We build joint drives for a large manufacturer of assembly robots, under a contract whose terms are reopened every year. One motor has to serve all our joints, with or without a gearhead, encoder or brake. We need a small brushed DC motor that holds position, creeps and reverses all day. It must turn smoothly by hand with the power off, without notches, and run alike in both directions. It works indoors, in dry air at 25 °C. Our technicians must be able to renew the brushes from the rear while the gearhead stays in place.

The maker is a small-motor firm with machining, pressing, moulding, casting, heat treatment, finishing and assembly. Its suppliers cover bearings, magnets, wire, electronics, fasteners, rubber, resins and special parts.

| Item | Target or limit |
|---|---|
| Yearly volume | 40,000 |
| Supply | 48 V four-quadrant amplifier, 5 A peak |
| Continuous torque | 0.105 N m, at 2,400 rpm or more |
| Input at that load | 47 W |
| Stall torque | 0.5 N m |
| Unloaded speed | 3,600 rpm |
| Rotor inertia | 80 g cm² at most |
| Shaft load | 28 N radial, 5 mm from the mounting face |
| Pressing on a pinion | 110 N |
| Body diameter | 40 mm at most |
| Length behind the mounting face, all included | 100 mm at most |
| Mass | 400 g at most |
| Front interface | 6 mm shaft, 20 mm out; 15 x 2 mm boss; six M2.5 on a 26 mm circle |
| Rear interface | 4 mm shaft end, 15.5 mm out; four M2 on a 20.5 mm circle, in two pairs 60° apart; brake torque 0.4 N m |
| Connection | two 2.8 x 0.5 mm tabs, DIN 46244 |

**Design reasoning**

**1. Smooth turning rules out iron in the rotor**

The joint creeps and reverses, so torque must not vary with angle. A slotted iron rotor of 22 x 37 mm could meet the inertia limit: taken as solid, ½ × 110 g × (1.1 cm)² = 67 g cm². But its slots seek the magnet poles, and skewing them weakens that pull without removing it. I choose a self-supporting copper tube as the rotor. The only steel that turns inside the magnet is the round shaft, which has no preferred angle.

**2. The magnet goes inside the winding, and the body stops at 35 mm**

A 4 mm magnet ring outside the winding would leave it 35 − 2 × (2.9 + 4 + 0.4) = 20.4 mm across. With the magnet standing still inside, the winding is 28.4 mm across and has a longer lever. The magnet is NdFeB N40UH, 23.6 mm across and 37 mm long, magnetised across its diameter. The steel housing returns its flux.

The winding's 34 g at a mean radius of 13.2 mm give 60 g cm². The rest of the rotor adds about 6.

- Filling the 40 mm diameter limit would give the winding alone 60 × (40/35)³ = 90 g cm², which is too much.
- Using the spare 13 mm of length would add about 13 × 5.9 g/mm = 77 g of housing, magnet and copper. That breaks the mass limit.

Air is 0.4 mm on each side of the winding, and 0.3 mm outside its glass bandage. The housing wall beside the magnet is 2.9 mm. I estimate 2 T in it, so it is all but saturated and must not be thinned.

**3. Wire chosen for 3,600 rpm at 48 V**

There are thirteen coils of 60 turns, 780 in all. I estimate 0.505 mWb linked per turn, still to be tested.

- Torque constant: 780 × 0.505 mWb / π = 125 mNm/A.
- Resistance with 0.224 mm wire and 120 mm a turn, in two parallel paths: 0.0175 × 46.8 / 0.0394 / 2 = 10.4 Ω, plus 0.7 Ω for brushes and leads.
- Stall, cold: 48 / 11.1 = 4.3 A, or 0.54 N m.
- Continuous: the hot magnet leaves an estimated 112 mNm/A. With 4 mNm of friction, the current is 109 / 112 = 0.97 A.
- Heat: 0.97² × 16.1 Ω hot = 15 W. At an estimated 8.2 K/W the winding settles near 150 °C, against a limit of 155 °C.

**4. A tube held by one end**

The magnet needs a fixed support, so the winding can be carried only at the other end. A phenolic plate, moulded over a knurl on the shaft, holds it at the rear. At stall the bond carries 500 / 12.1 = 41 N over 280 mm², or 0.15 MPa. The magnet sits on a brass sleeve pressed into the front flange, and the shaft runs through it with 0.5 mm of clearance all round.

**5. Two ball bearings, one for each direction of thrust**

Sintered bushes would see only about 1 MPa, but slow reversals never build their oil film. I use two 686 bearings, 67.6 mm apart between centres. The 28 N load puts 28 × 73.3 / 67.6 = 30 N on the front one.

Each bearing enters from outside against a shoulder, with a shim and a snap ring outside it. A push on the shaft goes into the flange, and a pull into the rear plate. End play is 0.1 mm, set by choice of shims.

**6. Brushes that reverse without rocking**

A brush sliding in a box rocks in its clearance at each reversal. I solder each copper-graphite brush, 3 x 5 mm, to a brass arm on a pin. The arm's eye has 2.1 − 2 = 0.1 mm of play, so a reversal can still shift the brush by about 1° round the copper. A torsion spring presses it with about 0.66 N, or 4.4 N/cm². After 1.7 mm of wear the arm's tongue meets a stop, before the cheeks reach the copper.

The commutator has 13 segments. With an odd number the two opposite brushes change segments at different moments, which lowers the ripple. A sleeved braid carries the current from each brush to its tab. It passes close to the pivot, so lifting the brush hardly stretches it.

**7. Closing a housing too thin for screws**

The wall at the rear seat is 2 mm, too thin for M2.5 threads along it. Rolling the edge over would stop anyone renewing brushes. Instead a sintered steel clamp goes down two flutes and turns 80° into a groove, and two M2.5 x 16 screws draw the rear plate against it. At 375 N a screw, each lug bears on 3.7 mm², or 100 MPa, which S235 stands.

The flutes then take two keys on the brush carrier. One is wider, so the unit goes in one way only. Play of 0.08 mm, square to their sloping flanks, is 0.12 mm round the 15.5 mm radius, which allows 0.4° of timing error. A 0.4 N m brake loads each key with about 13 N.

**Making**

- Housing: turned from steel tube. Bore, rear seat and groove are cut in one chucking, then the flutes are milled.
- Flange and rear plate: die cast in A380, since 40,000 a year keeps a die busy. Bearing seats are turned.
- Sleeve and shaft: turned; the shaft is hardened and ground.
- Commutator: one grooved copper shell, filled with phenolic, then slit and skimmed.
- Brush carrier: PPS-GF40, moulded over both terminals.
- Clamp: pressed and sintered, as its outline is straight-sided.
- Small parts: arms and terminals stamped, pins headed, springs coiled, taps bent.
- Bought: magnet, bearings, shims, snap rings, screws, brushes with braid, wire, bandage and potting resin.

**Assembly**

1. Mould the plate on the shaft and press on the commutator. Wind and bake the coils, and bond them to the plate.
2. Solder and pot the taps, wind on the bandage, and balance the rotor with putty.
3. Press flange and sleeve into place with the housing. Bond the magnet, clocked by its notch, then magnetise it and press in the front bearing.
4. Slide in the rotor from the rear, add the inner shim, and turn the clamp into its groove.
5. Build carrier, plate, bearing, arms and springs as one unit. Pin the brushes apart, slide the unit in and drive the screws.
6. Fit the outer shims and snap rings, then run in the brushes.

To renew brushes, take off any encoder or brake, the rear snap ring and its shim. Pin the brushes apart through two of the M2 holes, undo two screws and draw the unit off.

**Check against the brief**

| Target | Verdict |
|---|---|
| 0.105 N m at 2,400 rpm | about 2,750 rpm on paper; heat to be tested |
| 47 W input | 48 × 0.97 = 46.6 W; to be tested |
| 0.5 N m stall | missed when hot, 48 / 16.1 × 0.112 = 0.33; cold it is 0.54 on paper |
| 3,600 rpm unloaded | about 3,630 cold on paper; to be tested with the flux |
| 5 A peak | met from standstill, 4.3 A; in a reversal at speed the amplifier must hold the limit, and the brushes stand 5 A |
| 80 g cm² | met, about 66 |
| 28 N radial | met; shaft bending 28 × 5.7 / 21.2 = 7.5 MPa, where hardened 420 stands over 200 MPa even at the ring groove; the front bearing's 30 N compares with a static rating of over 300 N |
| 110 N pressing | to be tested, in the front bearing and its snap ring |
| 40 mm, 100 mm | met: 35 and 86.5 mm |
| 400 g | met, about 350 g |
| Interfaces, tabs | met; the rear shaft end stands 3 + 12.5 = 15.5 mm out, but its first 3 mm are 6 mm thick, and the hub of each encoder and brake must still be checked for room there; so must each gearhead and pinion at the front, where the snap ring stands 0.85 mm beyond the boss |
| No notches | none from the magnet, as the winding has no iron; brush drag over the slits to be tested |
| Alike both ways | to be tested, with the play of the brush arms |
| Holds, creeps and reverses all day | not shown; winding heat at standstill, and the hours that 1.7 mm of brush lasts, must be tested before release |
| 0.4 N m brake | met; friction under the rear plate's rim alone holds 0.15 × 750 N × 16 mm = 1.8 N m |
| Brushes from the rear | met, but new ones must be soldered in once the unit is off |
| 40,000 a year | 520,000 coils wound at assembly; rate to be proved |

The weak spots are mine. Only about 5 K of winding temperature is in hand, and hot stall torque is low. The rear plate has open holes, which suits dry indoor air only.

**Hot stall too weak**

A question to the buyer: must a hot winding also give 0.5 N m? That takes 0.5 / 0.112 × 16.1 = 72 V, or about 320 W where the amplifier gives 48 × 5 = 240 W, so it needs a heavier motor, not just other wire. A higher voltage alone would use up the winding's last 5 K in 5 K × 34 g × 0.39 J/gK / 320 W = 0.2 s.

The release of the model that follows waits for the buyer's answer. That model still has the present motor with its weak hot stall, not the heavier one.

design.py (build123d, millimetres) builds the pieces and their assembly, and ends with product, the parts list, where each made piece names the folder of its shop programs. Its other words: bodies: what moves as one, the first standing still; joins: how the copies of a body hold; joints: a tree, each at 0 in the pose drawn; flexible: thin and springy; stops: copies that meet at the end of a range; springs: their two ends; cables: drawn only; order: each copy with the way it comes from, and how far; show: about six seconds of the product at work; stands: false if it is held, hung or bolted down; mounted: what a wall, door or bench holds; in_place: wound, tied or threaded where it sits; carries: the load of its use; yearly: how many are made in a year; spec: the ratings, loads, sizes and flows of such a product; turn: leaves its place by turning; drives: what moves each axis; tools: tool points with their payload. Part 1 of 2:

FILE: design.py
"""Ironless brushed DC motor, 35 x 71 mm, 48 V: graphite brushes, ball bearings, two shaft ends.

The magnet stands still inside a rhombic winding, which turns in the gap between magnet and housing.
Stations (..._AT) are measured along the shaft, from the mounting face toward the terminals.
"""
import math

from build123d import *


# Body
BODY_D, BODY_L = 35, 71
EDGE = 0.3  # edge break and lead-in
DRAFT, MOULD_FILLET = 1, 0.5
CAST_DRAFT, CAST_FILLET = 3, 0.8
GATE_W, GATE_ROOM = 2, 0.6  # a moulding's gate, and the room for its stub

# Shielded ball bearings 686 (ISO 15), and what locates them
BEARING_BORE, BEARING_D, BEARING_W, BEARING_EDGE = 6, 13, 5, 0.15
INNER_RING_D, SHIELD_BORE, SHIELD_D, SHIELD_DROP = 8.2, 8.3, 11.2, 0.3
BEARING_SEAT_D, BEARING_SINK = 12.99, 0.2  # 13 M7; when hot, shoulder and retaining ring keep the bearing in
BEARING_SEAT_L = BEARING_W + BEARING_SINK
SHOULDER_D = 11  # bears on the outer ring only
SHIM_BORE, SHIM_D, SHIM_T = 6.05, 8, 0.2
RING_WIRE, RING_GROOVE_D, RING_GROOVE_R, RING_GAP = 0.8, 5.2, 0.5, 1  # DIN 7993 A6
END_PLAY = 0.1  # set by the choice of shims, from 0.1 to 0.5 thick

# Front flange
FLANGE_L = 6
BOSS_D, BOSS_L = 15, 2  # centres a gearhead
MOUNT_THREAD, MOUNT_PITCH, MOUNT_COUNT, MOUNT_PCD = 2.5, 0.45, 6, 26  # M2.5
MOUNT_DEPTH, MOUNT_DRILL_DEPTH = 4.5, 5.3  # blind, as the winding turns behind them
SPIGOT_L, SPIGOT_BORE, SPIGOT_PRESS = 3.5, 29.4, 0.06  # both seats turned to IT7, and pressed with retaining compound
WEB_L, HUB_D, RECESS_FILLET = 6.8, 15, 0.6
SPOT_D, SPOT_DEPTH, SPOT_ANGLE = 2, 0.4, 23  # in the rim; it clocks the flange for pressing
POCKET_D, POCKET_PCD, POCKET_DEPTH = 5.4, 22.2, 4.5

# Housing: the magnet's return path, which carries 2 T and is all but saturated
PLATE_PROUD = 1
HOUSING_L = BODY_L - FLANGE_L - PLATE_PROUD
HOUSING_BORE, FRONT_SEAT_D, FRONT_SEAT_L = 29.2, 31.5, 3.8
REAR_SEAT_D, REAR_SEAT_L = 31, 17
CLAMP_GROOVE_D, CLAMP_GROOVE_W = 33, 2.15  # at the foot of the rear seat
CLAMP_LIP = REAR_SEAT_L - CLAMP_GROOVE_W
# Two flutes in the rear seat let the clamp's lugs in, and then take the brush carrier's keys. One is wider, so that
# the brush unit goes in one way round only, on the neutral line. Each is a cutter's path through so many degrees.
FLUTE_D, FLUTE_PCD, FLUTE_ARCS, BAYONET_TURN = 6, 26.9, (18, 8), 80

# Magnet and sleeve. A jig that is keyed in the flutes holds the magnet by its notch, with its poles on the line of the brushes.
MAGNET_D, MAGNET_BORE, MAGNET_L = 23.6, 9, 37
POLE_NOTCH_W, POLE_NOTCH_DEPTH = 1.5, 0.5
SLEEVE_BORE, SLEEVE_PRESS, SLEEVE_PRESS_L = 7, 0.04, 4.6  # knurled, as it carries the motor's whole torque
SLEEVE_BOND = 0.2  # room for an elastic 180 C adhesive, as the brass grows with heat and the magnet hardly does
SLEEVE_HEAD_D, SLEEVE_HEAD_L, SLEEVE_SEAT_AT = 10.5, 1, 4.5

# Shaft
SHAFT_D, SHAFT_FRONT = 5.995, 20  # 6 g5
STUB_D, STUB_REAR, COLLAR_REAR = 3.995, 15.5, 3  # 4 g5, for an encoder or brake
KNURL_D, KNURL_L = 6.1, 4  # carries the torque from the commutator plate

# Winding: at 25 C (Br 1.26 T) each turn links 0.505 mWb and is 120 long. 780 turns give 125 mNm/A and, with the brushes, 11.1 ohm:
# at 48 V, 3,600 rpm unloaded and 0.54 N m stalled. At the rated 105 mNm the magnet is at 133 C and leaves 112 mNm/A, so the motor
# takes 0.97 A; with 8.2 K/W to a 25 C room the winding settles at 151 C, under its limit of 155.
# The wire is 0.266 over its coats at most. Each of the two layers has four nested rows of 195 wires, where 219 would fit,
# and is 0.96 thick in a room of 1.
COILS, TURNS, MAGNET_WIRE, COIL_SPAN = 13, 60, 0.224, 180
WINDING_D, WINDING_BORE, WINDING_L, WINDING_AT = 28.4, 24.4, 43.5, 7.5
HANK_TURNS, HANK_D = 15, 0.95  # each fifteen turns, which share a room of 1 x 1.1, are drawn as one round hank
LOOPS = TURNS // HANK_TURNS
TIP_RUN, TIP_R, WAIST_R, LEAD_L = 0.6, 0.85, 1, 1.2
SIDE_BENDS, SIDE_R, SIDE_SAG = 6, 14, 0.035  # each side follows the cylinder in a row of bends
OUTER_LAYER_R, INNER_LAYER_R = (WINDING_D - HANK_D) / 2, (WINDING_BORE + HANK_D) / 2
COIL_STEP = 360 / COILS
LOOP_STEP = COIL_STEP / LOOPS
BANDAGE_T, BANDAGE_L, BANDAGE_IN = 0.1, 8, 1  # keeps the open end from spreading at speed

# Commutator plate, which carries the winding
DISC_T, DISC_RIM_W, DISC_RIM_L, DISC_HUB_D, DISC_DRAFT, DISC_BOND = 2.5, 2, 4, 9.6, 0.6, 0.2
DISC_GATE_R, DISC_GATE_ANGLE = 11, 180  # on the rear face, between two taps

# Commutator: the hub is moulded into one copper shell with dovetail grooves, which is then slit into segments and skimmed.
DRUM_D, DRUM_PRESS, DRUM_NOSE_D = 11, 0.025, 8.2
SEGMENT_T, SEGMENT_L, SLIT_W, SLIT_DEPTH = 1.25, 12.5, 0.5, 0.9
ANCHOR_MOUTH, ANCHOR_W, ANCHOR_DEPTH = 0.8, 1.5, 0.55
SHELL_BORE = DRUM_D - 2 * SEGMENT_T
TAP_D, TAP_BEND_R, TAP_LAP = 0.5, 0.8, 1.2
LEAD_ANGLE = math.degrees((HANK_D + TAP_D) / 2 / INNER_LAYER_R)  # the leads stand beside their tap
POTTING_T, POTTING_HUB_D, POTTING_HUB_L, SOLDER_T = 1.6, 13.6, 2.8, 0.05

# Rear plate; angles run from the right brush, with the terminals at 90 and 270
PLATE_D = 33
PLATE_T, PLATE_PLAY, PLATE_HUB_D, PLATE_HUB_L = 3.5, 0.04, 16, 6.4
TERMINAL_ANGLE, NOTCH_W, NOTCH_R, NOTCH_CORNER, NOTCH_DRAFT = 90, 5.8, 10.2, 0.8, 1.5
SCREW_PCD, SCREW_ANGLE, SCREW_HOLE_D, SCREW_RECESS_D, SCREW_RECESS_L = 23, 52, 2.9, 5, 0.45
ENCODER_THREAD, ENCODER_PITCH, ENCODER_PCD, ENCODER_ANGLES = 2, 0.4, 20.5, (12, 132, 192, 312)  # M2
PILOT_D, PILOT_DEPTH, PILOT_PCD, PILOT_ANGLES = 1.5, 0.8, 27.5, (22, 142, 202, 322)
DIMPLE_D, DIMPLE_DEPTH, DIMPLE_PCD, DIMPLE_ANGLES = 1.1, 0.6, 24.5, (32, 122, 212, 302)
INDEX_D, INDEX_ANGLE = 1.8, 132

# Screws ISO 7046 M2.5 x 16, and the clamp: a disc with two lugs in the housing's groove, against which they draw the rear plate.
# At 0.25 N m each screw pulls 375 N. Disc, screws and plate then spring 0.055, so settling of 0.01 takes under a fifth of that force.
SCREW_D, SCREW_PITCH, SCREW_HEAD_D, SCREW_HEAD_L, SCREW_SINK = 2.5, 0.45, 4.7, 1.5, 0.2
SCREW_L = 16
CROSS_L, CROSS_W, CROSS_DEPTH = 2.9, 0.7, 1.5
CLAMP_D, CLAMP_BORE, CLAMP_T, LUG_PLAY, CLAMP_LAND = 30.8, 15, 2, 0.2, 0.15
CLAMP_BOSS_W, CLAMP_BOSS_L, CLAMP_BOSS_H, CLAMP_CORNER = 5.5, 6.6, 3.5, 2

# Brush carrier
BLOCK_PLAY, BLOCK_SINK, WELL_W, WELL_DEPTH = 0.1, 0.3, 4, 2.4
CARRIER_D, CARRIER_BORE, CARRIER_L, FLOOR_T, SKIRT_T = 30.8, 16.2, 12, 1.8, 1
KEY_PLAY, KEY_LEAD = 0.08, 1.5  # the keys hold the timing, and a brake's 0.4 N m with 13 N each
KEY_FLAT_R = (FLUTE_PCD + FLUTE_D) / 2 - GATE_ROOM  # the gate lies on the wide key's crown
CLAMP_PLAY, SLOT_FLARE, END_GAP = 0.15, 8, 0.35
POST_W, STOP_T, STOP_L, STOP_GAP = 4.4, 1.2, 6, 0.5
SEAT_DEPTH, SEAT_L, SEAT_PLAY = 0.4, 3, 0.4  # for the spring's foot
LIFTER_HOLE_D = 1.8  # pins through two of the plate's threads hold the brushes apart for fitting

# Terminals: DIN 46244 tab, 2.8 x 0.5
TAB_W, TAB_T, TAB_R, TAB_OUT, TAB_TIP = 2.8, 0.5, 12.25, 8, 0.4
TAB_HOLE_D, TAB_HOLE_IN = 1.2, 2
TAB_LOBE_W, TAB_LOBE_L, TAB_TAPER = 3.9, 1.6, 1.6
TAB_IN, TAB_ANCHOR_IN = 14, 4.5
TAB_HOLES = (TAB_OUT - TAB_HOLE_IN, -TAB_ANCHOR_IN, TAB_HOLE_IN - TAB_IN)  # for the lead, the plastic and the braid

# Brush gear
BRUSH_AT, BRUSH_W, BRUSH_L, BRUSH_BACK = 60.2, 3, 5, 9.5
PIVOT_X, PIVOT_Y = 7, -9.5
ARM_T, ARM_BEND_R, ARM_WEB_L, ARM_CHEEK_W, ARM_EYE_R, ARM_HOLE_D = 0.4, 0.4, 4.5, 1.4, 1.9, 2.1
ARM_TONGUE_L, ARM_TONGUE_W, ARM_TIP_W, ARM_PLAY, ARM_LIFT = 1.5, 3, 0.9, 0.2, 20
ARM_WEAR = 10.5  # degrees inward, or 1.7 of wear: the tongue then meets its stop while the cheeks are still 0.7 off the drum
ARM_W = BRUSH_L + 2 * (ARM_BEND_R + ARM_T)
WEB_X, WEB_END = BRUSH_BACK - PIVOT_X, BRUSH_W / 2 - PIVOT_Y  # from the pivot
CHEEK_X = WEB_X - ARM_BEND_R
PIN_D, PIN_L, PIN_HEAD_D, PIN_HEAD_L, PIN_PRESS, PIN_KNURL_L = 2, 10, 3.2, 0.7, 0.02, 2.4  # it bottoms in its hole, which sets the arm's end play
PIN_TIP_D, PIN_TIP_L = 1.8, 3  # knurled to 1.95 over the crests, which pass the arm's eyes and bite in the carrier
SPRING_WIRE, SPRING_D, SPRING_PITCH, SPRING_TURNS, SPRING_KNEE_R = 0.4, 2.7, 0.45, 9, 1
SPRING_FOOT_ANGLE, SPRING_LEG_ANGLE = 40, 45
SPRING_PRELOAD = 120  # degrees from FREE: 0.66 N on a new brush, or 4.4 N/cm2, and 0.6 N on a worn one
SPRING_R, SPRING_WRAP = SPRING_D / 2, 360 * SPRING_TURNS + 180 + SPRING_FOOT_ANGLE - SPRING_LEG_ANGLE
SPRING_L = SPRING_PITCH * SPRING_WRAP / 360
BRAID_D, BRAID_X = 0.9, 8.3  # over its sleeve
BRAID_BOW = (((6.5, -5.3, 1.7), (-6, -4, 5)), ((1, -7.8, 2.8), (-5, -4, -3)))  # places, from the brushes' plane, and headings

# Stations that follow
FRONT_BEARING_AT, REAR_BEARING_AT = BEARING_SINK - BOSS_L, BODY_L - BEARING_SEAT_L
SHIMS_AT = (FRONT_BEARING_AT - SHIM_T, REAR_BEARING_AT - SHIM_T, REAR_BEARING_AT + BEARING_W)
RING_STANDOFF = SHIM_T + END_PLAY / 2 + RING_WIRE / 2
RINGS_AT = (FRONT_BEARING_AT - RING_STANDOFF, REAR_BEARING_AT + BEARING_W + RING_STANDOFF)
MAGNET_AT = FLANGE_L + SPIGOT_L
SLEEVE_L = MAGNET_AT + MAGNET_L - SLEEVE_SEAT_AT
DISC_AT = WINDING_AT + WINDING_L
KNURL_AT = DISC_AT - KNURL_L
DRUM_L = SHIMS_AT[1] - END_PLAY - DISC_AT
CARRIER_AT = BODY_L - PLATE_T
CLAMP_AT = FLANGE_L + HOUSING_L - CLAMP_LIP
PIN_AT = BRUSH_AT - ARM_W / 2 - ARM_PLAY
FLUTE_ANGLES = (SCREW_ANGLE - BAYONET_TURN, SCREW_ANGLE - BAYONET_TURN + 180)

ON_BASE = (Align.CENTER, Align.CENTER, Align.MIN)
UNDER_TOP = (Align.CENTER, Align.CENTER, Align.MAX)
RIGHT_OF, LEFT_OF = (Align.MIN, Align.CENTER), (Align.MAX, Align.CENTER)
SIDES = (Rot(0, 0, 0), Rot(0, 0, 180))


def tan(degrees):
    return math.tan(math.radians(degrees))


def polar(radius, degrees):
    return radius * math.cos(math.radians(degrees)), radius * math.sin(math.radians(degrees))


def bolt_circle(diameter, angles):
    return [polar(diameter / 2, angle) for angle in angles]


def rims(part, *places):
    """The circular edges at these places, each a diameter and a height."""
    circles = part.edges().filter_by(GeomType.CIRCLE)
    return [edge for edge in circles if any(math.dist((2 * edge.radius, edge.arc_center.Z), place) < 1e-4 for place in places)]


def inside_corners(part):
    """The sharp edges at which two faces meet in a hollow."""
    def hollow(edge):
        faces, at = part.faces().filter_by(lambda face: edge in face.edges()), edge.position_at(0.5)
        across = faces[0].normal_at(at) - faces[-1].normal_at(at)
        return across.length > 0.1 and part.is_inside(at + across * 0.02)
    return part.edges().filter_by(hollow)


def formed_wire(diameter, corners):
    """A round wire through corners, each a point and its radius."""
    points, radii = zip(*corners)
    with BuildPart() as wire:
        with BuildLine():
            FilletPolyline(*points, radius=radii[1:-1])
        with BuildSketch(Plane(points[0], z_dir=points[1] - points[0])):
            Circle(diameter / 2)
        sweep()
    return wire.part


# ---- Stator

def flutes(angles, arcs, play=0):
    """The outline of each flute, or of what fits it with that play."""
    with BuildSketch() as outline:
        for angle, arc in zip(angles, arcs):
            with BuildLine(mode=Mode.PRIVATE) as path:
                CenterArc((0, 0), FLUTE_PCD / 2, angle - arc / 2, arc)
            SlotArc(path.edge(), FLUTE_D - 2 * play)
    return outline.sketch


def make_housing():
    with BuildPart() as housing:
        with BuildSketch():
            Circle(BODY_D / 2)
            Circle(HOUSING_BORE / 2, mode=Mode.SUBTRACT)
        extrude(amount=HOUSING_L)
        Cylinder(FRONT_SEAT_D / 2, FRONT_SEAT_L, align=ON_BASE, mode=Mode.SUBTRACT)
        with Locations((0, 0, HOUSING_L)):
            Cylinder(REAR_SEAT_D / 2, REAR_SEAT_L, align=UNDER_TOP, mode=Mode.SUBTRACT)
        with Locations((0, 0, HOUSING_L - CLAMP_LIP)):
            Cylinder(CLAMP_GROOVE_D / 2, CLAMP_GROOVE_W, align=UNDER_TOP, mode=Mode.SUBTRACT)
        chamfer(rims(housing, (BODY_D, 0), (FRONT_SEAT_D, 0), (BODY_D, HOUSING_L), (REAR_SEAT_D, HOUSING_L), (HOUSING_BORE, HOUSING_L - REAR_SEAT_L)), EDGE)
        with BuildSketch(Plane.XY.offset(HOUSING_L)):
            add(flutes(FLUTE_ANGLES, FLUTE_ARCS))
        extrude(amount=-CLAMP_LIP, mode=Mode.SUBTRACT)
    return housing.part


def flange_recess():
    """The cast room for the winding's open end, from the spigot's bore to the hub."""
    lean = (MAGNET_AT - WEB_L) * tan(CAST_DRAFT)
    return [(SPIGOT_BORE / 2 + lean, MAGNET_AT), (SPIGOT_BORE / 2, WEB_L), (HUB_D / 2 + lean, WEB_L), (HUB_D / 2, MAGNET_AT)]


def flange_pockets():
    """Cored between the mounting holes, to keep the casting's walls even."""
    with BuildPart() as pockets:
        with BuildSketch(Plane.XY.offset(WEB_L)):
            with PolarLocations(POCKET_PCD / 2, MOUNT_COUNT, 180 / MOUNT_COUNT):
                Circle(POCKET_D / 2)
        extrude(amount=-POCKET_DEPTH, taper=CAST_DRAFT)
        fillet(pockets.edges().group_by(Axis.Z)[0], CAST_FILLET)
    return pockets.part


def make_front_flange():
    spigot_d, shoulder = FRONT_SEAT_D + SPIGOT_PRESS, BEARING_SEAT_L - BOSS_L
    with BuildPart() as flange:
        with BuildSketch(Plane.XZ) as section:
            Polygon((BEARING_SEAT_D / 2, -BOSS_L), (BOSS_D / 2, -BOSS_L), (BOSS_D / 2, 0), (BODY_D / 2, 0), (BODY_D / 2, FLANGE_L),
                    (spigot_d / 2, FLANGE_L), (spigot_d / 2, MAGNET_AT), *flange_recess(), (MAGNET_BORE / 2, MAGNET_AT),
                    (MAGNET_BORE / 2, SLEEVE_SEAT_AT), (SHOULDER_D / 2, SLEEVE_SEAT_AT), (SHOULDER_D / 2, shoulder),
                    (BEARING_SEAT_D / 2, shoulder), align=None)
            fillet(section.vertices().filter_by_position(Axis.Y, WEB_L, WEB_L), RECESS_FILLET)
        revolve(axis=Axis.Z)
        chamfer(rims(flange, (BODY_D, 0), (BODY_D, FLANGE_L), (spigot_d, MAGNET_AT), (BOSS_D, -BOSS_L),
                     (BEARING_SEAT_D, -BOSS_L), (MAGNET_BORE, SLEEVE_SEAT_AT)), EDGE)
        add(flange_pockets(), mode=Mode.SUBTRACT)
        with PolarLocations(MOUNT_PCD / 2, MOUNT_COUNT):
            Cylinder(MOUNT_THREAD / 2, MOUNT_DEPTH, align=ON_BASE, mode=Mode.SUBTRACT)
            Cylinder((MOUNT_THREAD - MOUNT_PITCH) / 2, MOUNT_DRILL_DEPTH, align=ON_BASE, mode=Mode.SUBTRACT)
        with Locations(Plane((*polar(BODY_D / 2, SPOT_ANGLE), FLANGE_L / 2), z_dir=polar(1, SPOT_ANGLE))):
            Hole(SPOT_D / 2, SPOT_DEPTH)
    return flange.part


def make_magnet_sleeve():
    with BuildPart() as sleeve:
        Cylinder(SLEEVE_HEAD_D / 2, SLEEVE_HEAD_L, align=UNDER_TOP)
        Cylinder((MAGNET_BORE + SLEEVE_PRESS) / 2, SLEEVE_PRESS_L, align=ON_BASE)
        Cylinder((MAGNET_BORE - SLEEVE_BOND) / 2, SLEEVE_L, align=ON_BASE)
        chamfer(sleeve.edges().group_by(Axis.Z)[-1], EDGE)
        Hole(SLEEVE_BORE / 2)
    return sleeve.part


def make_magnet():
    with BuildPart() as magnet:
        Cylinder(MAGNET_D / 2, MAGNET_L, align=ON_BASE)
        Hole(MAGNET_BORE / 2)
        chamfer(magnet.edges().filter_by(GeomType.CIRCLE), EDGE)
        with Locations((MAGNET_D / 2, 0, MAGNET_L)):
            Box(MAGNET_D, POLE_NOTCH_W, POLE_NOTCH_DEPTH, align=UNDER_TOP, mode=Mode.SUBTRACT)
    return magnet.part


# ---- Bearings

def make_bearing_outer_ring():
    """The outer ring with its two shields."""
    with BuildPart() as ring:
        Cylinder(BEARING_D / 2, BEARING_W, align=ON_BASE)
        chamfer(ring.edges().filter_by(GeomType.CIRCLE), BEARING_EDGE)
        Hole(SHIELD_BORE / 2)
        with Locations((0, 0, 0), (0, 0, BEARING_W - SHIELD_DROP)):
            Cylinder(SHIELD_D / 2, SHIELD_DROP, align=ON_BASE, mode=Mode.SUBTRACT)
    return ring.part


def make_bearing_inner_ring():
    with BuildPart() as ring:
        Cylinder(INNER_RING_D / 2, BEARING_W, align=ON_BASE)
        Hole(BEARING_BORE / 2)
        chamfer(ring.edges().filter_by(GeomType.CIRCLE), BEARING_EDGE)
    return ring.part


def make_shim():
    with BuildPart() as shim:
        Cylinder(SHIM_D / 2, SHIM_T, align=ON_BASE)
        Hole(SHIM_BORE / 2)
    return shim.part


def make_retaining_ring():
    with BuildPart() as ring:
        Torus((RING_GROOVE_D + RING_WIRE) / 2, RING_WIRE / 2)
        Box(RING_GAP, SHIM_D, 2 * RING_WIRE, align=(Align.CENTER, Align.MAX, Align.CENTER), mode=Mode.SUBTRACT)
    return ring.part


# ---- Rotor

def make_shaft():
    with BuildPart() as shaft:
        with Locations((0, 0, -SHAFT_FRONT)):
            Cylinder(SHAFT_D / 2, SHAFT_FRONT + BODY_L + COLLAR_REAR, align=ON_BASE)
        with Locations((0, 0, BODY_L)):
            Cylinder(STUB_D / 2, STUB_REAR, align=ON_BASE)
        chamfer(rims(shaft, (SHAFT_D, -SHAFT_FRONT), (SHAFT_D, BODY_L + COLLAR_REAR), (STUB_D, BODY_L + STUB_REAR)), EDGE)
        with Locations((0, 0, KNURL_AT)):
            Cylinder(KNURL_D / 2, KNURL_L, align=ON_BASE)
        with Locations(*[(0, 0, z) for z in RINGS_AT]):
            Torus(RING_GROOVE_D / 2 + RING_GROOVE_R, RING_GROOVE_R, mode=Mode.SUBTRACT)
    return shaft.part


def coil_corners():
    """The hank's way through one coil. Each loop is a rhombus laid round the winding's cylinder: out in the outer layer,
    back in the inner, and across from one to the other at both tips. Places on a layer are an angle and a height."""
    def corner(layer, angle, z, radius):
        return Vector(*polar(layer, angle), z), radius

    def side(layer, start, end):
        out = layer / math.cos(math.radians(end[0] - start[0]) / SIDE_BENDS / 2) - SIDE_SAG
        shares = [(k + 0.5) / SIDE_BENDS for k in range(SIDE_BENDS)]
        return [corner(out, *(a + share * (b - a) for a, b in zip(start, end)), SIDE_R) for share in shares]

    def half(layer, start, waist, end):
        return [corner(layer, *start, TIP_R), *side(layer, start, waist), corner(layer, *waist, WAIST_R),
                *side(layer, waist, end), corner(layer, *end, TIP_R)]

    skew = math.degrees(TIP_RUN / (OUTER_LAYER_R + INNER_LAYER_R))
    front, middle, rear = HANK_D / 2, WINDING_L / 2, WINDING_L - HANK_D / 2
    loops = []
    for k in range(LOOPS):
        start, tip, end = (LOOP_STEP * (k + share) for share in (0, 0.5, 1))
        loops += half(OUTER_LAYER_R, (start + skew, rear), ((start + tip + COIL_SPAN) / 2, middle), (tip + skew, front))
        loops += half(INNER_LAYER_R, (tip - skew, front), ((tip + end - COIL_SPAN) / 2, middle), (end - skew, rear))
    lead = [(WINDING_L + LEAD_L, 0), (rear + TIP_RUN / 2, TIP_R)]
    return [*(corner(OUTER_LAYER_R, 0, *at) for at in lead), *loops[1:-1], *(corner(INNER_LAYER_R, COIL_STEP, *at) for at in lead[::-1])]


def make_coil():
    return formed_wire(HANK_D, coil_corners())


def make_bandage():
    with BuildPart() as bandage:
        Cylinder(WINDING_D / 2 + BANDAGE_T, BANDAGE_L, align=ON_BASE)
        Hole(WINDING_D / 2)
    return bandage.part


def shell_grooves():
    """The corners of the dovetail grooves in the shell's bore. The resin in each anchors two segments."""
    side = [(SHELL_BORE / 2 - ANCHOR_DEPTH / 10, ANCHOR_MOUTH / 2), (SHELL_BORE / 2 + ANCHOR_DEPTH, ANCHOR_W / 2)]
    groove = [(x, -y) for x, y in side] + side[::-1]
    return [tuple(Vector(corner).rotate(Axis.Z, (k + 0.5) * COIL_STEP))[:2] for k in range(COILS) for corner in groove]


def shell_section(diameter):
    """The copper of the shell, at that outside diameter."""
    with BuildSketch() as copper:
        Circle(diameter / 2)
        Circle(SHELL_BORE / 2, mode=Mode.SUBTRACT)
        Polygon(*shell_grooves(), align=None, mode=Mode.SUBTRACT)
    return copper.sketch


def drum_slits():
    with BuildSketch() as slits:
        with PolarLocations(DRUM_D / 2, COILS, COIL_STEP / 2):
            Rectangle(2 * SLIT_DEPTH, SLIT_W)
    return slits.sketch


def make_segment():
    with BuildPart() as segment:
        with BuildSketch() as ring:
            add(shell_section(DRUM_D))
            add(drum_slits(), mode=Mode.SUBTRACT)
        extrude(ring.faces().sort_by(Axis.X)[-1], amount=SEGMENT_L, dir=(0, 0, 1))
    return segment.part


def make_commutator_hub():
    bore = SHAFT_D - DRUM_PRESS
    with BuildPart() as hub:
        with BuildSketch():
            Circle(DRUM_D / 2)
            add([shell_section(DRUM_D), drum_slits()], mode=Mode.SUBTRACT)
        extrude(amount=SEGMENT_L)
        # The nose backs the shim in front of the rear bearing; a push on the shaft reaches the front bearing first.
        Cylinder(DRUM_NOSE_D / 2, DRUM_L, align=ON_BASE)
        Hole(bore / 2)
        chamfer(rims(hub, (bore, 0)), EDGE)
    return hub.part


def plate_moulding():
    """The commutator plate, before the shaft takes its room. The groove in its front takes the balancing putty."""
    rim = (WINDING_BORE - DISC_BOND) / 2
    with BuildPart() as moulding:
        with BuildSketch():
            Circle(rim)
        extrude(amount=-DISC_RIM_L, taper=DISC_DRAFT)
        chamfer(moulding.edges().group_by(Axis.Z)[0], EDGE)
        with BuildSketch(Plane.XY.offset(-DISC_RIM_L)):
            Circle(rim - DISC_RIM_W)
            Circle(DISC_HUB_D / 2, mode=Mode.SUBTRACT)
        extrude(amount=DISC_RIM_L - DISC_T, taper=CAST_DRAFT, mode=Mode.SUBTRACT)
        fillet(moulding.edges().filter_by(GeomType.CIRCLE).group_by(Axis.Z)[2], MOULD_FILLET)
    return moulding.part


def plate_insert():
    return Pos(0, 0, -DISC_AT) * make_shaft()


def make_commutator_plate():
    moulding, shaft = plate_moulding(), plate_insert()
    with BuildPart() as plate:
        add(moulding)
        add(shaft, mode=Mode.SUBTRACT)
    return plate.part


def tap_corners():
    """A tap runs from the leads of two neighbouring coils across the disc, and laps onto their segment."""
    x, z = (DRUM_D + TAP_D) / 2, TAP_D / 2
    return [(Vector(OUTER_LAYER_R + TAP_D / 2, 0, z), 0), (Vector(x, 0, z), TAP_BEND_R), (Vector(x, 0, z + TAP_BEND_R + TAP_LAP), 0)]


def make_tap():
    return formed_wire(TAP_D, tap_corners())


def make_potting():
    """Resin over the disc, round the soldered taps and leads and the stub of the disc's gate."""
    outside, drum, room = WINDING_D + 2 * BANDAGE_T, DRUM_D / 2, TAP_D + SOLDER_T
    lap_end = TAP_D / 2 + TAP_BEND_R + TAP_LAP + SOLDER_T
    with BuildPart() as potting:
        Cylinder(outside / 2, POTTING_T, align=ON_BASE)
        Cylinder(POTTING_HUB_D / 2, POTTING_HUB_L, align=ON_BASE)
        fillet(rims(potting, (outside, POTTING_T), (POTTING_HUB_D, POTTING_T), (POTTING_HUB_D, POTTING_HUB_L)), MOULD_FILLET)
        Hole(drum)
        with BuildSketch(Plane.XZ):
            Polygon((drum - room, 0), (WINDING_D / 2, 0), (WINDING_D / 2, room), (drum + room + TAP_BEND_R, room),
                    (drum + room, room + TAP_BEND_R), (drum + room, lap_end), (drum - room, lap_end), align=None)
        channel = extrude(amount=TAP_D / 2 + SOLDER_T, both=True, mode=Mode.PRIVATE)
        with PolarLocations(0, COILS):
            add(channel, mode=Mode.SUBTRACT)
        with BuildSketch():
            with PolarLocations((INNER_LAYER_R + OUTER_LAYER_R) / 2, COILS, LEAD_ANGLE):
                Rectangle((WINDING_D - WINDING_BORE) / 2 + SOLDER_T, HANK_D + 2 * SOLDER_T)
        extrude(amount=LEAD_L + SOLDER_T, mode=Mode.SUBTRACT)
        with PolarLocations(DISC_GATE_R + GATE_ROOM, 1, DISC_GATE_ANGLE):
            Box(GATE_W, GATE_W + GATE_ROOM, GATE_ROOM, align=ON_BASE, mode=Mode.SUBTRACT)
    return potting.part


# ---- Rear plate and its clamp

def plate_notches(above=0):
    """The two cast notches for the terminals, widening toward the inside."""
    with BuildPart() as notches:
        with BuildSketch(Plane.XY.offset(above)):
            with PolarLocations(NOTCH_R, 2, TERMINAL_ANGLE):
                RectangleRounded(2 * NOTCH_W, NOTCH_W, NOTCH_CORNER, align=RIGHT_OF)
        extrude(amount=-PLATE_HUB_L, taper=-NOTCH_DRAFT)
    return notches.part


def make_rear_plate():
    spigot_d = REAR_SEAT_D - PLATE_PLAY
    with BuildPart() as plate:
        Cylinder(PLATE_D / 2, PLATE_PROUD, align=UNDER_TOP)
        Cylinder(spigot_d / 2, PLATE_T, align=UNDER_TOP)
        Cylinder(PLATE_HUB_D / 2, PLATE_HUB_L, align=UNDER_TOP)
        CounterBoreHole(SHOULDER_D / 2, BEARING_SEAT_D / 2, BEARING_SEAT_L)
        chamfer(rims(plate, (PLATE_D, 0), (BEARING_SEAT_D, 0), (spigot_d, -PLATE_T), (PLATE_HUB_D, -PLATE_HUB_L)), EDGE)
        add(plate_notches(), mode=Mode.SUBTRACT)
        with PolarLocations(SCREW_PCD / 2, 2, SCREW_ANGLE):
            CounterBoreHole(SCREW_HOLE_D / 2, SCREW_RECESS_D / 2, SCREW_RECESS_L)
            with Locations((0, 0, -SCREW_RECESS_L)):
                Cone(SCREW_HOLE_D / 2, SCREW_RECESS_D / 2, (SCREW_RECESS_D - SCREW_HOLE_D) / 2, align=UNDER_TOP, mode=Mode.SUBTRACT)
        # Threads, pilots and an index hole for an encoder, tachometer or brake
        with Locations(*bolt_circle(ENCODER_PCD, ENCODER_ANGLES)):
            Hole(ENCODER_THREAD / 2)
        with Locations(*bolt_circle(PILOT_PCD, PILOT_ANGLES)):
            Hole(PILOT_D / 2, PILOT_DEPTH)
        with Locations(*bolt_circle(DIMPLE_PCD, DIMPLE_ANGLES)):
            Hole(DIMPLE_D / 2, DIMPLE_DEPTH)
        with Locations(polar(PILOT_PCD / 2, INDEX_ANGLE)):
            Hole(INDEX_D / 2)
    return plate.part


def make_screw():
    land = SCREW_HEAD_L - (SCREW_HEAD_D - SCREW_D) / 2
    with BuildPart() as screw:
        with BuildSketch(Plane.XZ):
            Polygon((0, 0), (0, -SCREW_L), (SCREW_D / 2, -SCREW_L), (SCREW_D / 2, -SCREW_HEAD_L),
                    (SCREW_HEAD_D / 2, -land), (SCREW_HEAD_D / 2, 0), align=None)
        revolve(axis=Axis.Z)
        chamfer(rims(screw, (SCREW_D, -SCREW_L)), EDGE)
        for plane in (Plane.XZ, Plane.YZ):
            with BuildSketch(plane):
                Polygon((-CROSS_L / 2, 0), (-CROSS_W / 2, -CROSS_DEPTH), (CROSS_W / 2, -CROSS_DEPTH), (CROSS_L / 2, 0), align=None)
            extrude(amount=CROSS_W / 2, both=True, mode=Mode.SUBTRACT)
    return screw.part


def clamp_outline():
    """A disc that the rear seat centres, with two lugs that pass either flute."""
    with BuildSketch() as disc:
        Circle(CLAMP_D / 2)
        add(flutes((0, 180), [min(FLUTE_ARCS)] * 2, LUG_PLAY))
    return disc.sketch


def clamp_bosses():
    """They hold the threads, and the slots of the carrier's skirt bring them in line with the screws."""
    with BuildSketch() as bosses:
        with PolarLocations((SCREW_PCD - CLAMP_BOSS_W) / 2, 2):
            RectangleRounded(CLAMP_BOSS_L, CLAMP_BOSS_W, CLAMP_CORNER, align=RIGHT_OF)
    return bosses.sketch


def clamp_lead_in():
    """The disc's front, whose chamfer ends in a land for the punch's rim."""
    with BuildPart() as front:
        with BuildSketch(Plane.XY.offset(EDGE - CLAMP_T)):
            add(clamp_outline())
            offset(amount=-CLAMP_LAND, kind=Kind.INTERSECTION)
        extrude(amount=-EDGE, taper=45)
    return front.part


def make_clamp():
    lead_in = clamp_lead_in()
    with BuildPart() as clamp:
        extrude(clamp_outline(), amount=EDGE - CLAMP_T)
        add(lead_in)
        extrude(clamp_bosses(), amount=CLAMP_BOSS_H)
        Hole(CLAMP_BORE / 2)
        with PolarLocations(SCREW_PCD / 2, 2):
            Hole(SCREW_D / 2)
            with Locations((0, 0, CLAMP_BOSS_H)):
                Cone(SCREW_D / 2, SCREW_D / 2 + EDGE, EDGE, align=UNDER_TOP, mode=Mode.SUBTRACT)
    return clamp.part


# ---- Brush carrier and terminals

def terminal_outline():
    """y = 0 is the face of the rear plate, where a lobe stops the receptacle."""
    edge, lobe = TAB_W / 2, TAB_LOBE_L / 2
    side = [(edge - TAB_TIP, -TAB_IN), (edge, TAB_TIP - TAB_IN), (edge, -lobe - TAB_TAPER), (TAB_LOBE_W / 2, -lobe),
            (TAB_LOBE_W / 2, lobe), (edge, lobe + TAB_TAPER), (edge, TAB_OUT - TAB_TIP), (edge - TAB_TIP, TAB_OUT)]
    return side + [(-x, y) for x, y in reversed(side)]


def make_terminal():
    with BuildPart() as terminal:
        with BuildSketch():
            Polygon(*terminal_outline(), align=None)
        extrude(amount=TAB_T)
        with Locations(*[(0, y) for y in TAB_HOLES]):
            Hole(TAB_HOLE_D / 2)
    return terminal.part


TERMINAL_PLACES = [side * Pos(0, TAB_R + TAB_T / 2, PLATE_T) * Rot(90, 0, 0) for side in SIDES]


def skirt_bore(depth):
    """Inside radius of the carrier's skirt, so far from the rear plate."""
    return CARRIER_D / 2 - SKIRT_T - (2 * CARRIER_L - depth) * tan(DRAFT)


def carrier_bore():
    """The room for the rear plate's hub, which centres the carrier."""
    depth = PLATE_HUB_L - PLATE_T + END_GAP
    with BuildPart() as room:
        Cone(CARRIER_BORE / 2, CARRIER_BORE / 2 + depth * tan(DRAFT), depth, align=UNDER_TOP)
    return room.part


def carrier_keys():
    """A key for each flute of the housing, with a lead-in at the skirt's end."""
    reach, root = (FLUTE_PCD + FLUTE_D) / 2, skirt_bore(CARRIER_L) + SKIRT_T / 2
    with BuildPart() as keys:
        extrude(flutes(FLUTE_ANGLES, FLUTE_ARCS, KEY_PLAY), amount=-CARRIER_L, taper=DRAFT)
        with BuildSketch(Plane.XZ):
            Polygon((root, 0), (root, -CARRIER_L), (CARRIER_D / 2, -CARRIER_L), (reach, KEY_LEAD - CARRIER_L), (reach, 0), align=None)
        revolve(axis=Axis.Z, mode=Mode.INTERSECT)
        # A flat on the wide key keeps the gate's stub off the flute's floor
        with BuildSketch():
            with PolarLocations(KEY_FLAT_R, 1, FLUTE_ANGLES[0]):
                Rectangle(FLUTE_D, 2 * FLUTE_D, align=RIGHT_OF)
        extrude(amount=-CARRIER_L, taper=-DRAFT, mode=Mode.SUBTRACT)
    return keys.part


def carrier_moulding():
    """The carrier, before the terminals take their room."""
    rim, floor = CARRIER_D / 2, Plane.XY.offset(-FLOOR_T)
    post_l = CARRIER_AT - FLOOR_T - (BRUSH_AT + ARM_W / 2 + ARM_PLAY)
    column_l = CARRIER_AT - FLOOR_T - (CLAMP_AT + CLAMP_BOSS_H + END_GAP)
    pivot_r, pivot_angle = math.hypot(PIVOT_X, PIVOT_Y), math.degrees(math.atan2(PIVOT_Y, PIVOT_X))
    pivots = [side * Pos(PIVOT_X, PIVOT_Y) for side in SIDES]
    block_l = PLATE_T - BLOCK_SINK
    toe = spring_legs()[0][0]
    bore, keys = carrier_bore(), carrier_keys()
    with BuildPart() as carrier:
        # A post for each brush arm's pin
        with BuildSketch(floor):
            with PolarLocations(pivot_r + POST_W / 2, 2, pivot_angle):
                SlotCenterToCenter(POST_W, POST_W)
        extrude(amount=-post_l, taper=DRAFT)
        # A column that guides each screw, with a wing on which the brush arm's tongue stops
        with BuildSketch(floor):
            with PolarLocations((SCREW_PCD + CLAMP_BOSS_W) / 2, 2, SCREW_ANGLE):
                SlotCenterToCenter(CLAMP_BOSS_W, CLAMP_BOSS_W)
            with Locations(*[pivot * Rot(0, 0, ARM_WEAR) * Pos(WEB_X, WEB_END + STOP_GAP) for pivot in pivots]):
                RectangleRounded(STOP_T, STOP_L, EDGE, align=(Align.MAX, Align.MIN))
        extrude(amount=-column_l - EDGE, taper=DRAFT)
        # A block in each notch of the rear plate, which keys the two together
        with BuildSketch(Plane.XY.offset(block_l)):
            with PolarLocations(NOTCH_R + BLOCK_PLAY, 2, TERMINAL_ANGLE):
                RectangleRounded(2 * NOTCH_W, NOTCH_W - 2 * BLOCK_PLAY, NOTCH_CORNER, align=RIGHT_OF)
        extrude(amount=-block_l, taper=-NOTCH_DRAFT)
        # Posts and columns end in the skirt, blocks at the rim
        with BuildSketch(Plane.XZ):
            Polygon((0, -CARRIER_L), (rim - SKIRT_T / 2, -CARRIER_L), (rim - SKIRT_T / 2, -FLOOR_T), (rim, 0),
                    (rim - block_l * tan(DRAFT), block_l), (0, block_l), align=None)
        revolve(axis=Axis.Z, mode=Mode.INTERSECT)
        # Floor and insulating skirt
        with BuildSketch(Plane.XZ):
            Polygon((0, 0), (0, -FLOOR_T), (skirt_bore(FLOOR_T), -FLOOR_T),
                    (skirt_bore(CARRIER_L), -CARRIER_L), (rim - CARRIER_L * tan(DRAFT), -CARRIER_L), (rim, 0), align=None)
        revolve(axis=Axis.Z)
        fillet(inside_corners(carrier.part).filter_by_position(Axis.Z, -CARRIER_L, -FLOOR_T / 2), MOULD_FILLET)
        add(bore, mode=Mode.SUBTRACT)
        # A well beside each terminal
        with BuildSketch(Plane.XY.offset(block_l)):
            with PolarLocations(TAB_R + TAB_T / 4, 2, TERMINAL_ANGLE):
                Rectangle(2 * WELL_W, WELL_W, align=RIGHT_OF)
        extrude(amount=-WELL_DEPTH, taper=DRAFT, mode=Mode.SUBTRACT)
        fillet(inside_corners(carrier.part).filter_by_position(Axis.Z, BLOCK_SINK, block_l), EDGE)
        add(keys)
        # Flared slots that pick up the clamp's bosses, and end the columns just short of them
        with BuildSketch(floor.offset(-column_l)):
            with PolarLocations((SCREW_PCD - CLAMP_BOSS_W) / 2 - CLAMP_PLAY, 2, SCREW_ANGLE):
                Rectangle(2 * CLAMP_BOSS_L, CLAMP_BOSS_W + 2 * CLAMP_PLAY, align=RIGHT_OF)
        extrude(amount=-CARRIER_L, taper=-SLOT_FLARE, mode=Mode.SUBTRACT)
        # A seat for each spring's foot, open toward the skirt's end
        with BuildSketch(Plane.XY.offset(BRUSH_AT - CARRIER_AT + toe.Z + SEAT_PLAY)):
            with Locations(*[pivot * Pos(toe.X, toe.Y) * Rot(0, 0, SPRING_FOOT_ANGLE) * Pos(SEAT_PLAY, -SPRING_WIRE / 2) for pivot in pivots]):
                Rectangle(SEAT_L, SEAT_L / 2, align=(Align.MAX, Align.MIN))
        extrude(amount=-CARRIER_L, taper=-DRAFT, mode=Mode.SUBTRACT)
        with PolarLocations(SCREW_PCD / 2, 2, SCREW_ANGLE):
            Hole(SCREW_HOLE_D / 2)
        with PolarLocations(ENCODER_PCD / 2, 2, ENCODER_ANGLES[0]):
            Hole(LIFTER_HOLE_D / 2)
        with BuildSketch(Plane.XY.offset(PIN_AT + PIN_L - CARRIER_AT)):
            with Locations(*pivots):
                Circle((PIN_TIP_D - PIN_PRESS) / 2)
        extrude(amount=-CARRIER_L, mode=Mode.SUBTRACT)
        chamfer(rims(carrier, (PIN_TIP_D - PIN_PRESS, -FLOOR_T - post_l)), EDGE)
    return carrier.part


def carrier_inserts():
    terminal = make_terminal()
    return [place * terminal for place in TERMINAL_PLACES]


def make_brush_carrier():
    moulding, inserts = carrier_moulding(), carrier_inserts()
    with BuildPart() as carrier:
        add(moulding)
        add(inserts, mode=Mode.SUBTRACT)
    return carrier.part


# ---- Brush gear, drawn about its pivot

def cheek_corners():
    """A cheek of the brush arm, from the bend round to the eye and back."""
    inside, knee = CHEEK_X - ARM_CHEEK_W, WEB_END - ARM_WEB_L
    slant = math.degrees(math.atan2(knee, inside) + math.acos(ARM_EYE_R / math.hypot(inside, knee)))
    return [(CHEEK_X, WEB_END), (CHEEK_X - ARM_TIP_W, WEB_END), (inside, knee), polar(ARM_EYE_R, slant), (ARM_EYE_R, 0), (ARM_EYE_R, knee), (CHEEK_X, knee)]


def make_brush_arm():
    end = Plane.XZ.offset(-WEB_END)
    with BuildPart() as arm:
        # The web behind the brush, with its two bends
        with BuildSketch(end):
            with Locations((WEB_X + ARM_T, 0)):
                RectangleRounded(ARM_W, ARM_W, ARM_BEND_R + ARM_T, align=LEFT_OF)
            with Locations((WEB_X, 0)):
                RectangleRounded(ARM_W, ARM_W - 2 * ARM_T, ARM_BEND_R, align=LEFT_OF, mode=Mode.SUBTRACT)
            split(bisect_by=Plane.YZ.offset(CHEEK_X))
        extrude(amount=ARM_WEB_L)
        # The tongue by which the brush is lifted, and which stops it when it is worn
        with BuildSketch(end):
            with Locations((WEB_X, 0)):
                Rectangle(ARM_T, ARM_TONGUE_W, align=RIGHT_OF)
        extrude(amount=-ARM_TONGUE_L)
        with BuildSketch(Plane.XY.offset(-ARM_W / 2), Plane.XY.offset(ARM_W / 2 - ARM_T)):
            Polygon(*cheek_corners(), align=None)
            Circle(ARM_EYE_R)
        extrude(amount=ARM_T)
        Hole(ARM_HOLE_D / 2)
    return arm.part


def make_brush():
    with BuildPart() as brush:
        with BuildSketch():
            with Locations((-PIVOT_X, -PIVOT_Y)):
                Rectangle(BRUSH_BACK, BRUSH_W, align=RIGHT_OF)
                Circle(DRUM_D / 2, mode=Mode.SUBTRACT)
        extrude(amount=BRUSH_L / 2, both=True)
    return brush.part


def make_pivot_pin():
    with BuildPart() as pin:
        Cylinder(PIN_HEAD_D / 2, PIN_HEAD_L, align=UNDER_TOP)
        Cylinder(PIN_D / 2, PIN_L - PIN_TIP_L, align=ON_BASE)
        with Locations((0, 0, PIN_L - PIN_TIP_L)):
            Cone(PIN_D / 2, PIN_TIP_D / 2, EDGE, align=ON_BASE)
            Cylinder(PIN_TIP_D / 2, PIN_TIP_L, align=ON_BASE)
        chamfer(rims(pin, (PIN_TIP_D, PIN_L)), EDGE)
        fillet(rims(pin, (PIN_HEAD_D, -PIN_HEAD_L)), EDGE)
    return pin.part


def spring_legs():
    """The foot, from its seat in the carrier's skirt to the coil, and the leg, from the coil over its knee onto the arm's back."""
    heel, way = Vector(polar(SPRING_R, SPRING_FOOT_ANGLE - 90)), Vector(polar(1, SPRING_FOOT_ANGLE))
    flank = Vector(PIVOT_X, PIVOT_Y) + Vector(polar(SPRING_R + SPRING_WIRE / 2, SPRING_FOOT_ANGLE - 90))
    skirt = skirt_bore(CARRIER_AT - BRUSH_AT + SPRING_L / 2) + SEAT_DEPTH
    reach = math.sqrt(flank.dot(way) ** 2 + skirt ** 2 - flank.length ** 2) - flank.dot(way)
    hip, back = Vector(polar(SPRING_R, SPRING_LEG_ANGLE + 90)), WEB_X + ARM_T + SPRING_WIRE / 2
    knee = Vector(back, hip.Y + (back - hip.X) * tan(SPRING_LEG_ANGLE))
    up = Vector(0, 0, SPRING_L / 2)
    return [heel + way * reach - up, heel - up], [hip + up, knee + up, Vector(back, -PIVOT_Y) + up]


def make_brush_spring():
    """A torsion spring that its load winds tighter; its close coils are drawn as a plain ring"""
    foot, leg = spring_legs()
    with BuildPart() as spring:
        Cylinder(SPRING_R + SPRING_PITCH / 2, SPRING_L + SPRING_PITCH)
        Hole(SPRING_R - SPRING_PITCH / 2)
        with BuildSketch(Plane(foot[0], z_dir=foot[1] - foot[0])):
            Circle(SPRING_WIRE / 2)
        extrude(amount=(foot[1] - foot[0]).length)
        with BuildLine():
            FilletPolyline(*leg, radius=SPRING_KNEE_R)
        with BuildSketch(Plane(leg[0], z_dir=leg[1] - leg[0])):
            Circle(SPRING_WIRE / 2)
        sweep()
    return spring.part



MOTOR = Pos(0, BODY_L, BODY_D / 2) * Rot(90, 0, 0)
PIVOTS = [MOTOR * side * Pos(PIVOT_X, PIVOT_Y, BRUSH_AT) for side in SIDES]


def station(z):
    return MOTOR * Pos(0, 0, z)


def spot(place, *xyz):
    return list((place * Pos(*xyz)).position)


def heading(place, *xyz):
    return list(((place * Pos(*xyz)).position - place.position).normalized())


def copies(name, count=2):
    return [f"{name}-{k + 1}" for k in range(count)]

if __name__ == "__main__":
    outer, inner, shim, ring = make_bearing_outer_ring(), make_bearing_inner_ring(), make_shim(), make_retaining_ring()
    coil, segment, tap = make_coil(), make_segment(), make_tap()
    screw, terminal = make_screw(), make_terminal()
    arm, brush, pin, spring = make_brush_arm(), make_brush(), make_pivot_pin(), make_brush_spring()
    screwed = [side * Pos(*polar(SCREW_PCD / 2, SCREW_ANGLE)) for side in SIDES]
    assembly = Compound(children=[
        station(FLANGE_L) * make_housing(),  # Housing-1
        station(0) * make_front_flange(),  # Front flange-1
        station(SLEEVE_SEAT_AT) * make_magnet_sleeve(),  # Magnet sleeve-1
        station(MAGNET_AT) * make_magnet(),  # Magnet-1
        *[station(z) * outer for z in (FRONT_BEARING_AT, REAR_BEARING_AT)],  # Bearing outer ring
        *[station(z) * inner for z in (FRONT_BEARING_AT, REAR_BEARING_AT)],  # Bearing inner ring
        *[station(z) * shim for z in SHIMS_AT],  # Shim
        *[station(z) * ring for z in RINGS_AT],  # Retaining ring
        station(0) * make_shaft(),  # Shaft-1
        station(DISC_AT) * make_commutator_plate(),  # Commutator plate-1
        station(DISC_AT) * make_commutator_hub(),  # Commutator hub-1
        *[station(DISC_AT) * Rot(0, 0, k * COIL_STEP) * segment for k in range(COILS)],  # Segment
        *[station(WINDING_AT) * Rot(0, 0, LEAD_ANGLE + k * COIL_STEP) * coil for k in range(COILS)],  # Coil
        *[station(DISC_AT) * Rot(0, 0, k * COIL_STEP) * tap for k in range(COILS)],  # Tap
        station(DISC_AT) * make_potting(),  # Potting-1
        station(WINDING_AT + BANDAGE_IN) * make_bandage(),  # Bandage-1
        station(BODY_L) * make_rear_plate(),  # Rear plate-1
        station(CARRIER_AT) * make_brush_carrier(),  # Brush carrier-1
        *[station(CARRIER_AT) * place * terminal for place in TERMINAL_PLACES],  # Terminal
        *[station(BODY_L - SCREW_SINK) * place * screw for place in screwed],  # Screw
        station(CLAMP_AT) * Rot(0, 0, SCREW_ANGLE) * make_clamp(),  # Clamp-1
        *[place * arm for place in PIVOTS],  # Brush arm
        *[place * brush for place in PIVOTS],  # Brush
        *[place * spring for place in PIVOTS],  # Brush spring
        *[place * Pos(0, 0, PIN_AT - BRUSH_AT) * pin for place in PIVOTS],  # Pivot pin
    ])

FRONT, REAR = [0, 1, 0], [0, -1, 0]
ARMS = ("right brush", "left brush")
WINDING, SEGMENTS, TAPS = copies("Coil", COILS), copies("Segment", COILS), copies("Tap", COILS)
LOAD_POINT = spot(MOTOR, 0, 0, -5)  # 28 N radial is rated 5 mm from the flange
BLACK = "#0b0b0c paint"

product = {
    "name": "Ironless brushed DC motor, 35 mm, 48 V",
    "yearly": 40000,
    "pieces": {
        "Housing": {"folder": "housing", "material": "mild steel S235", "finish": BLACK},
        "Front flange": {"folder": "front_flange", "material": "aluminium A380", "finish": BLACK},
        "Magnet sleeve": {"folder": "magnet_sleeve", "material": "brass C360", "finish": "brass"},
        "Magnet": {"bought": f"NdFeB ring magnet N40UH {MAGNET_D} x {MAGNET_BORE} x {MAGNET_L}, diametral, with pole notch, nickel plated",
                   "material": "NdFeB", "finish": "nickel", "grams": 104},
        "Bearing outer ring": {"bought": "BEARING 686", "finish": "steel"},
        "Bearing inner ring": {"bought": "BEARING 686", "finish": "steel"},
        "Shim": {"bought": "shim washer 6 x 8 x 0.2", "material": "spring steel", "finish": "steel"},
        "Retaining ring": {"bought": "round wire snap ring DIN 7993 A6", "material": "spring steel", "finish": "steel", "flexible": True},
        "Shaft": {"folder": "shaft", "material": "stainless steel 420", "finish": "stainless steel"},
        "Commutator plate": {"folder": "commutator_plate", "material": "bakelite", "finish": "#3a2a22 plastic"},  # glass-filled phenolic
        "Commutator hub": {"folder": "commutator_hub", "material": "bakelite", "finish": "#3a2a22 plastic"},  # glass-filled phenolic
        "Segment": {"folder": "segment", "material": "copper", "finish": "copper"},
        # Only the wire is bought, on the reel: 7 m a coil, which the maker winds, and strips at its ends.
        "Coil": {"bought": f"self-bonding enamelled copper wire {MAGNET_WIRE}, IEC 60317-38 grade 1B, class 200, wound to {TURNS} turns",
                 "material": "copper", "finish": "copper", "grams": 2.65},
        "Tap": {"folder": "tap", "material": "copper", "finish": "tin"},
        "Potting": {"bought": "epoxy potting resin, class F", "material": "epoxy", "finish": "#6f8672 plastic", "grams": 1.3},
        "Bandage": {"bought": "glass-fibre banding tape 8 x 0.1, epoxy impregnated", "material": "glass fibre", "finish": "#d8c9a0 plastic", "grams": 0.1},
        "Rear plate": {"folder": "rear_plate", "material": "aluminium A380", "finish": "aluminium"},
        "Brush carrier": {"folder": "brush_carrier", "material": "PPS-GF40", "finish": "black plastic"},
        "Terminal": {"folder": "terminal", "material": "brass C260", "finish": "tin"},
        "Screw": {"bought": "ISO 7046 countersunk screw M2.5x16, cross recess H1, with locking patch", "material": "steel", "finish": "zinc steel",
                  "threads": [{"male": True, "d": SCREW_D, "pitch": SCREW_PITCH, "from": [0, 0, -SCREW_HEAD_L], "to": [0, 0, -SCREW_L]}]},
        "Clamp": {"folder": "clamp", "material": "sintered steel", "finish": "blackened steel"},
        "Brush arm": {"folder": "brush_arm", "material": "brass C260", "finish": "brass"},
        "Brush": {"bought": "copper-graphite carbon brush 3 x 5, plated back, with sleeved braid, 1 A, 5 A peak", "material": "copper graphite",
                  "finish": "#33302e plastic", "grams": 0.25},
        "Brush spring": {"folder": "brush_spring", "material": "stainless spring steel 301", "finish": "stainless steel", "flexible": True},
        "Pivot pin": {"folder": "pivot_pin", "material": "stainless steel 304", "finish": "stainless steel"},
    },
    "bodies": {
        "stator": ["Housing-1"],
        # Inner rings and shims are a slip fit on the shaft, which carries them round by friction alone
        "rotor": ["Shaft-1", "Commutator plate-1", "Commutator hub-1", "Potting-1", "Bandage-1", *SEGMENTS, *WINDING, *TAPS,
                  *copies("Bearing inner ring"), *copies("Shim", len(SHIMS_AT)), *copies("Retaining ring")],
        **{name: [f"Brush arm-{k}", f"Brush-{k}"] for k, name in enumerate(ARMS, 1)},
    },
    "joins": [
        ["Front flange-1", "Housing-1", "press"],
        ["Front flange-1", "Housing-1", "glue"],
        ["Magnet sleeve-1", "Front flange-1", "press"],
        ["Magnet-1", "Magnet sleeve-1", "glue"],
        ["Bearing outer ring-1", "Front flange-1", "press"],
        ["Bearing outer ring-2", "Rear plate-1", "press"],
        *[[name, "Shaft-1", "snap"] for name in copies("Retaining ring")],
        ["Commutator plate-1", "Shaft-1", "overmould"],
        *[["Commutator hub-1", name, "overmould"] for name in SEGMENTS],
        ["Commutator hub-1", "Shaft-1", "press"],
        # Baking also bonds each turn to its neighbours, which makes the coils one stiff tube; not listed
        *[[name, other, "glue"] for name in WINDING for other in ("Commutator plate-1", "Bandage-1")],
        # Each tap joins the finish of one coil and the start of the next to a segment, which closes the winding to a ring.
        *[[tap, name, "solder"] for k, tap in enumerate(TAPS) for name in (SEGMENTS[k], WINDING[k - 1], WINDING[k])],
        ["Potting-1", "Commutator plate-1", "glue"],  # it also grips the taps and the coils' leads
        *[["Brush carrier-1", name, "overmould"] for name in copies("Terminal")],
        ["Brush carrier-1", "Rear plate-1", "glue"],  # heat-cured epoxy over its floor; the clamp lies just beyond its skirt
        *[[name, "Brush carrier-1", "press"] for name in copies("Pivot pin")],
        *[[*pair, "solder"] for pair in zip(copies("Brush"), copies("Brush arm"))],
    ],
    "joints": [
        {"name": "shaft", "type": "hinge", "on": "stator", "moves": "rotor", "at": spot(MOTOR, 0, 0, 0), "axis": FRONT},
        # The range is the lift off a new brush; as it wears by 1.7 mm, the arm follows it the other way, to the carrier's stop
        *[{"name": name, "type": "hinge", "on": "stator", "moves": name, "at": spot(place, 0, 0, 0), "axis": FRONT, "range": [0, ARM_LIFT]}
          for name, place in zip(ARMS, PIVOTS)],
    ],
    "stops": [{"joint": name, "at": 0, "between": [f"Brush-{k + 1}", SEGMENTS[k * COILS // 2]]} for k, name in enumerate(ARMS)],
    "springs": [{"copy": copy, "from": ["stator", spot(place, *spring_legs()[0][0])], "to": [name, spot(place, *spring_legs()[1][-1])]}
                for copy, name, place in zip(copies("Brush spring"), ARMS, PIVOTS)],
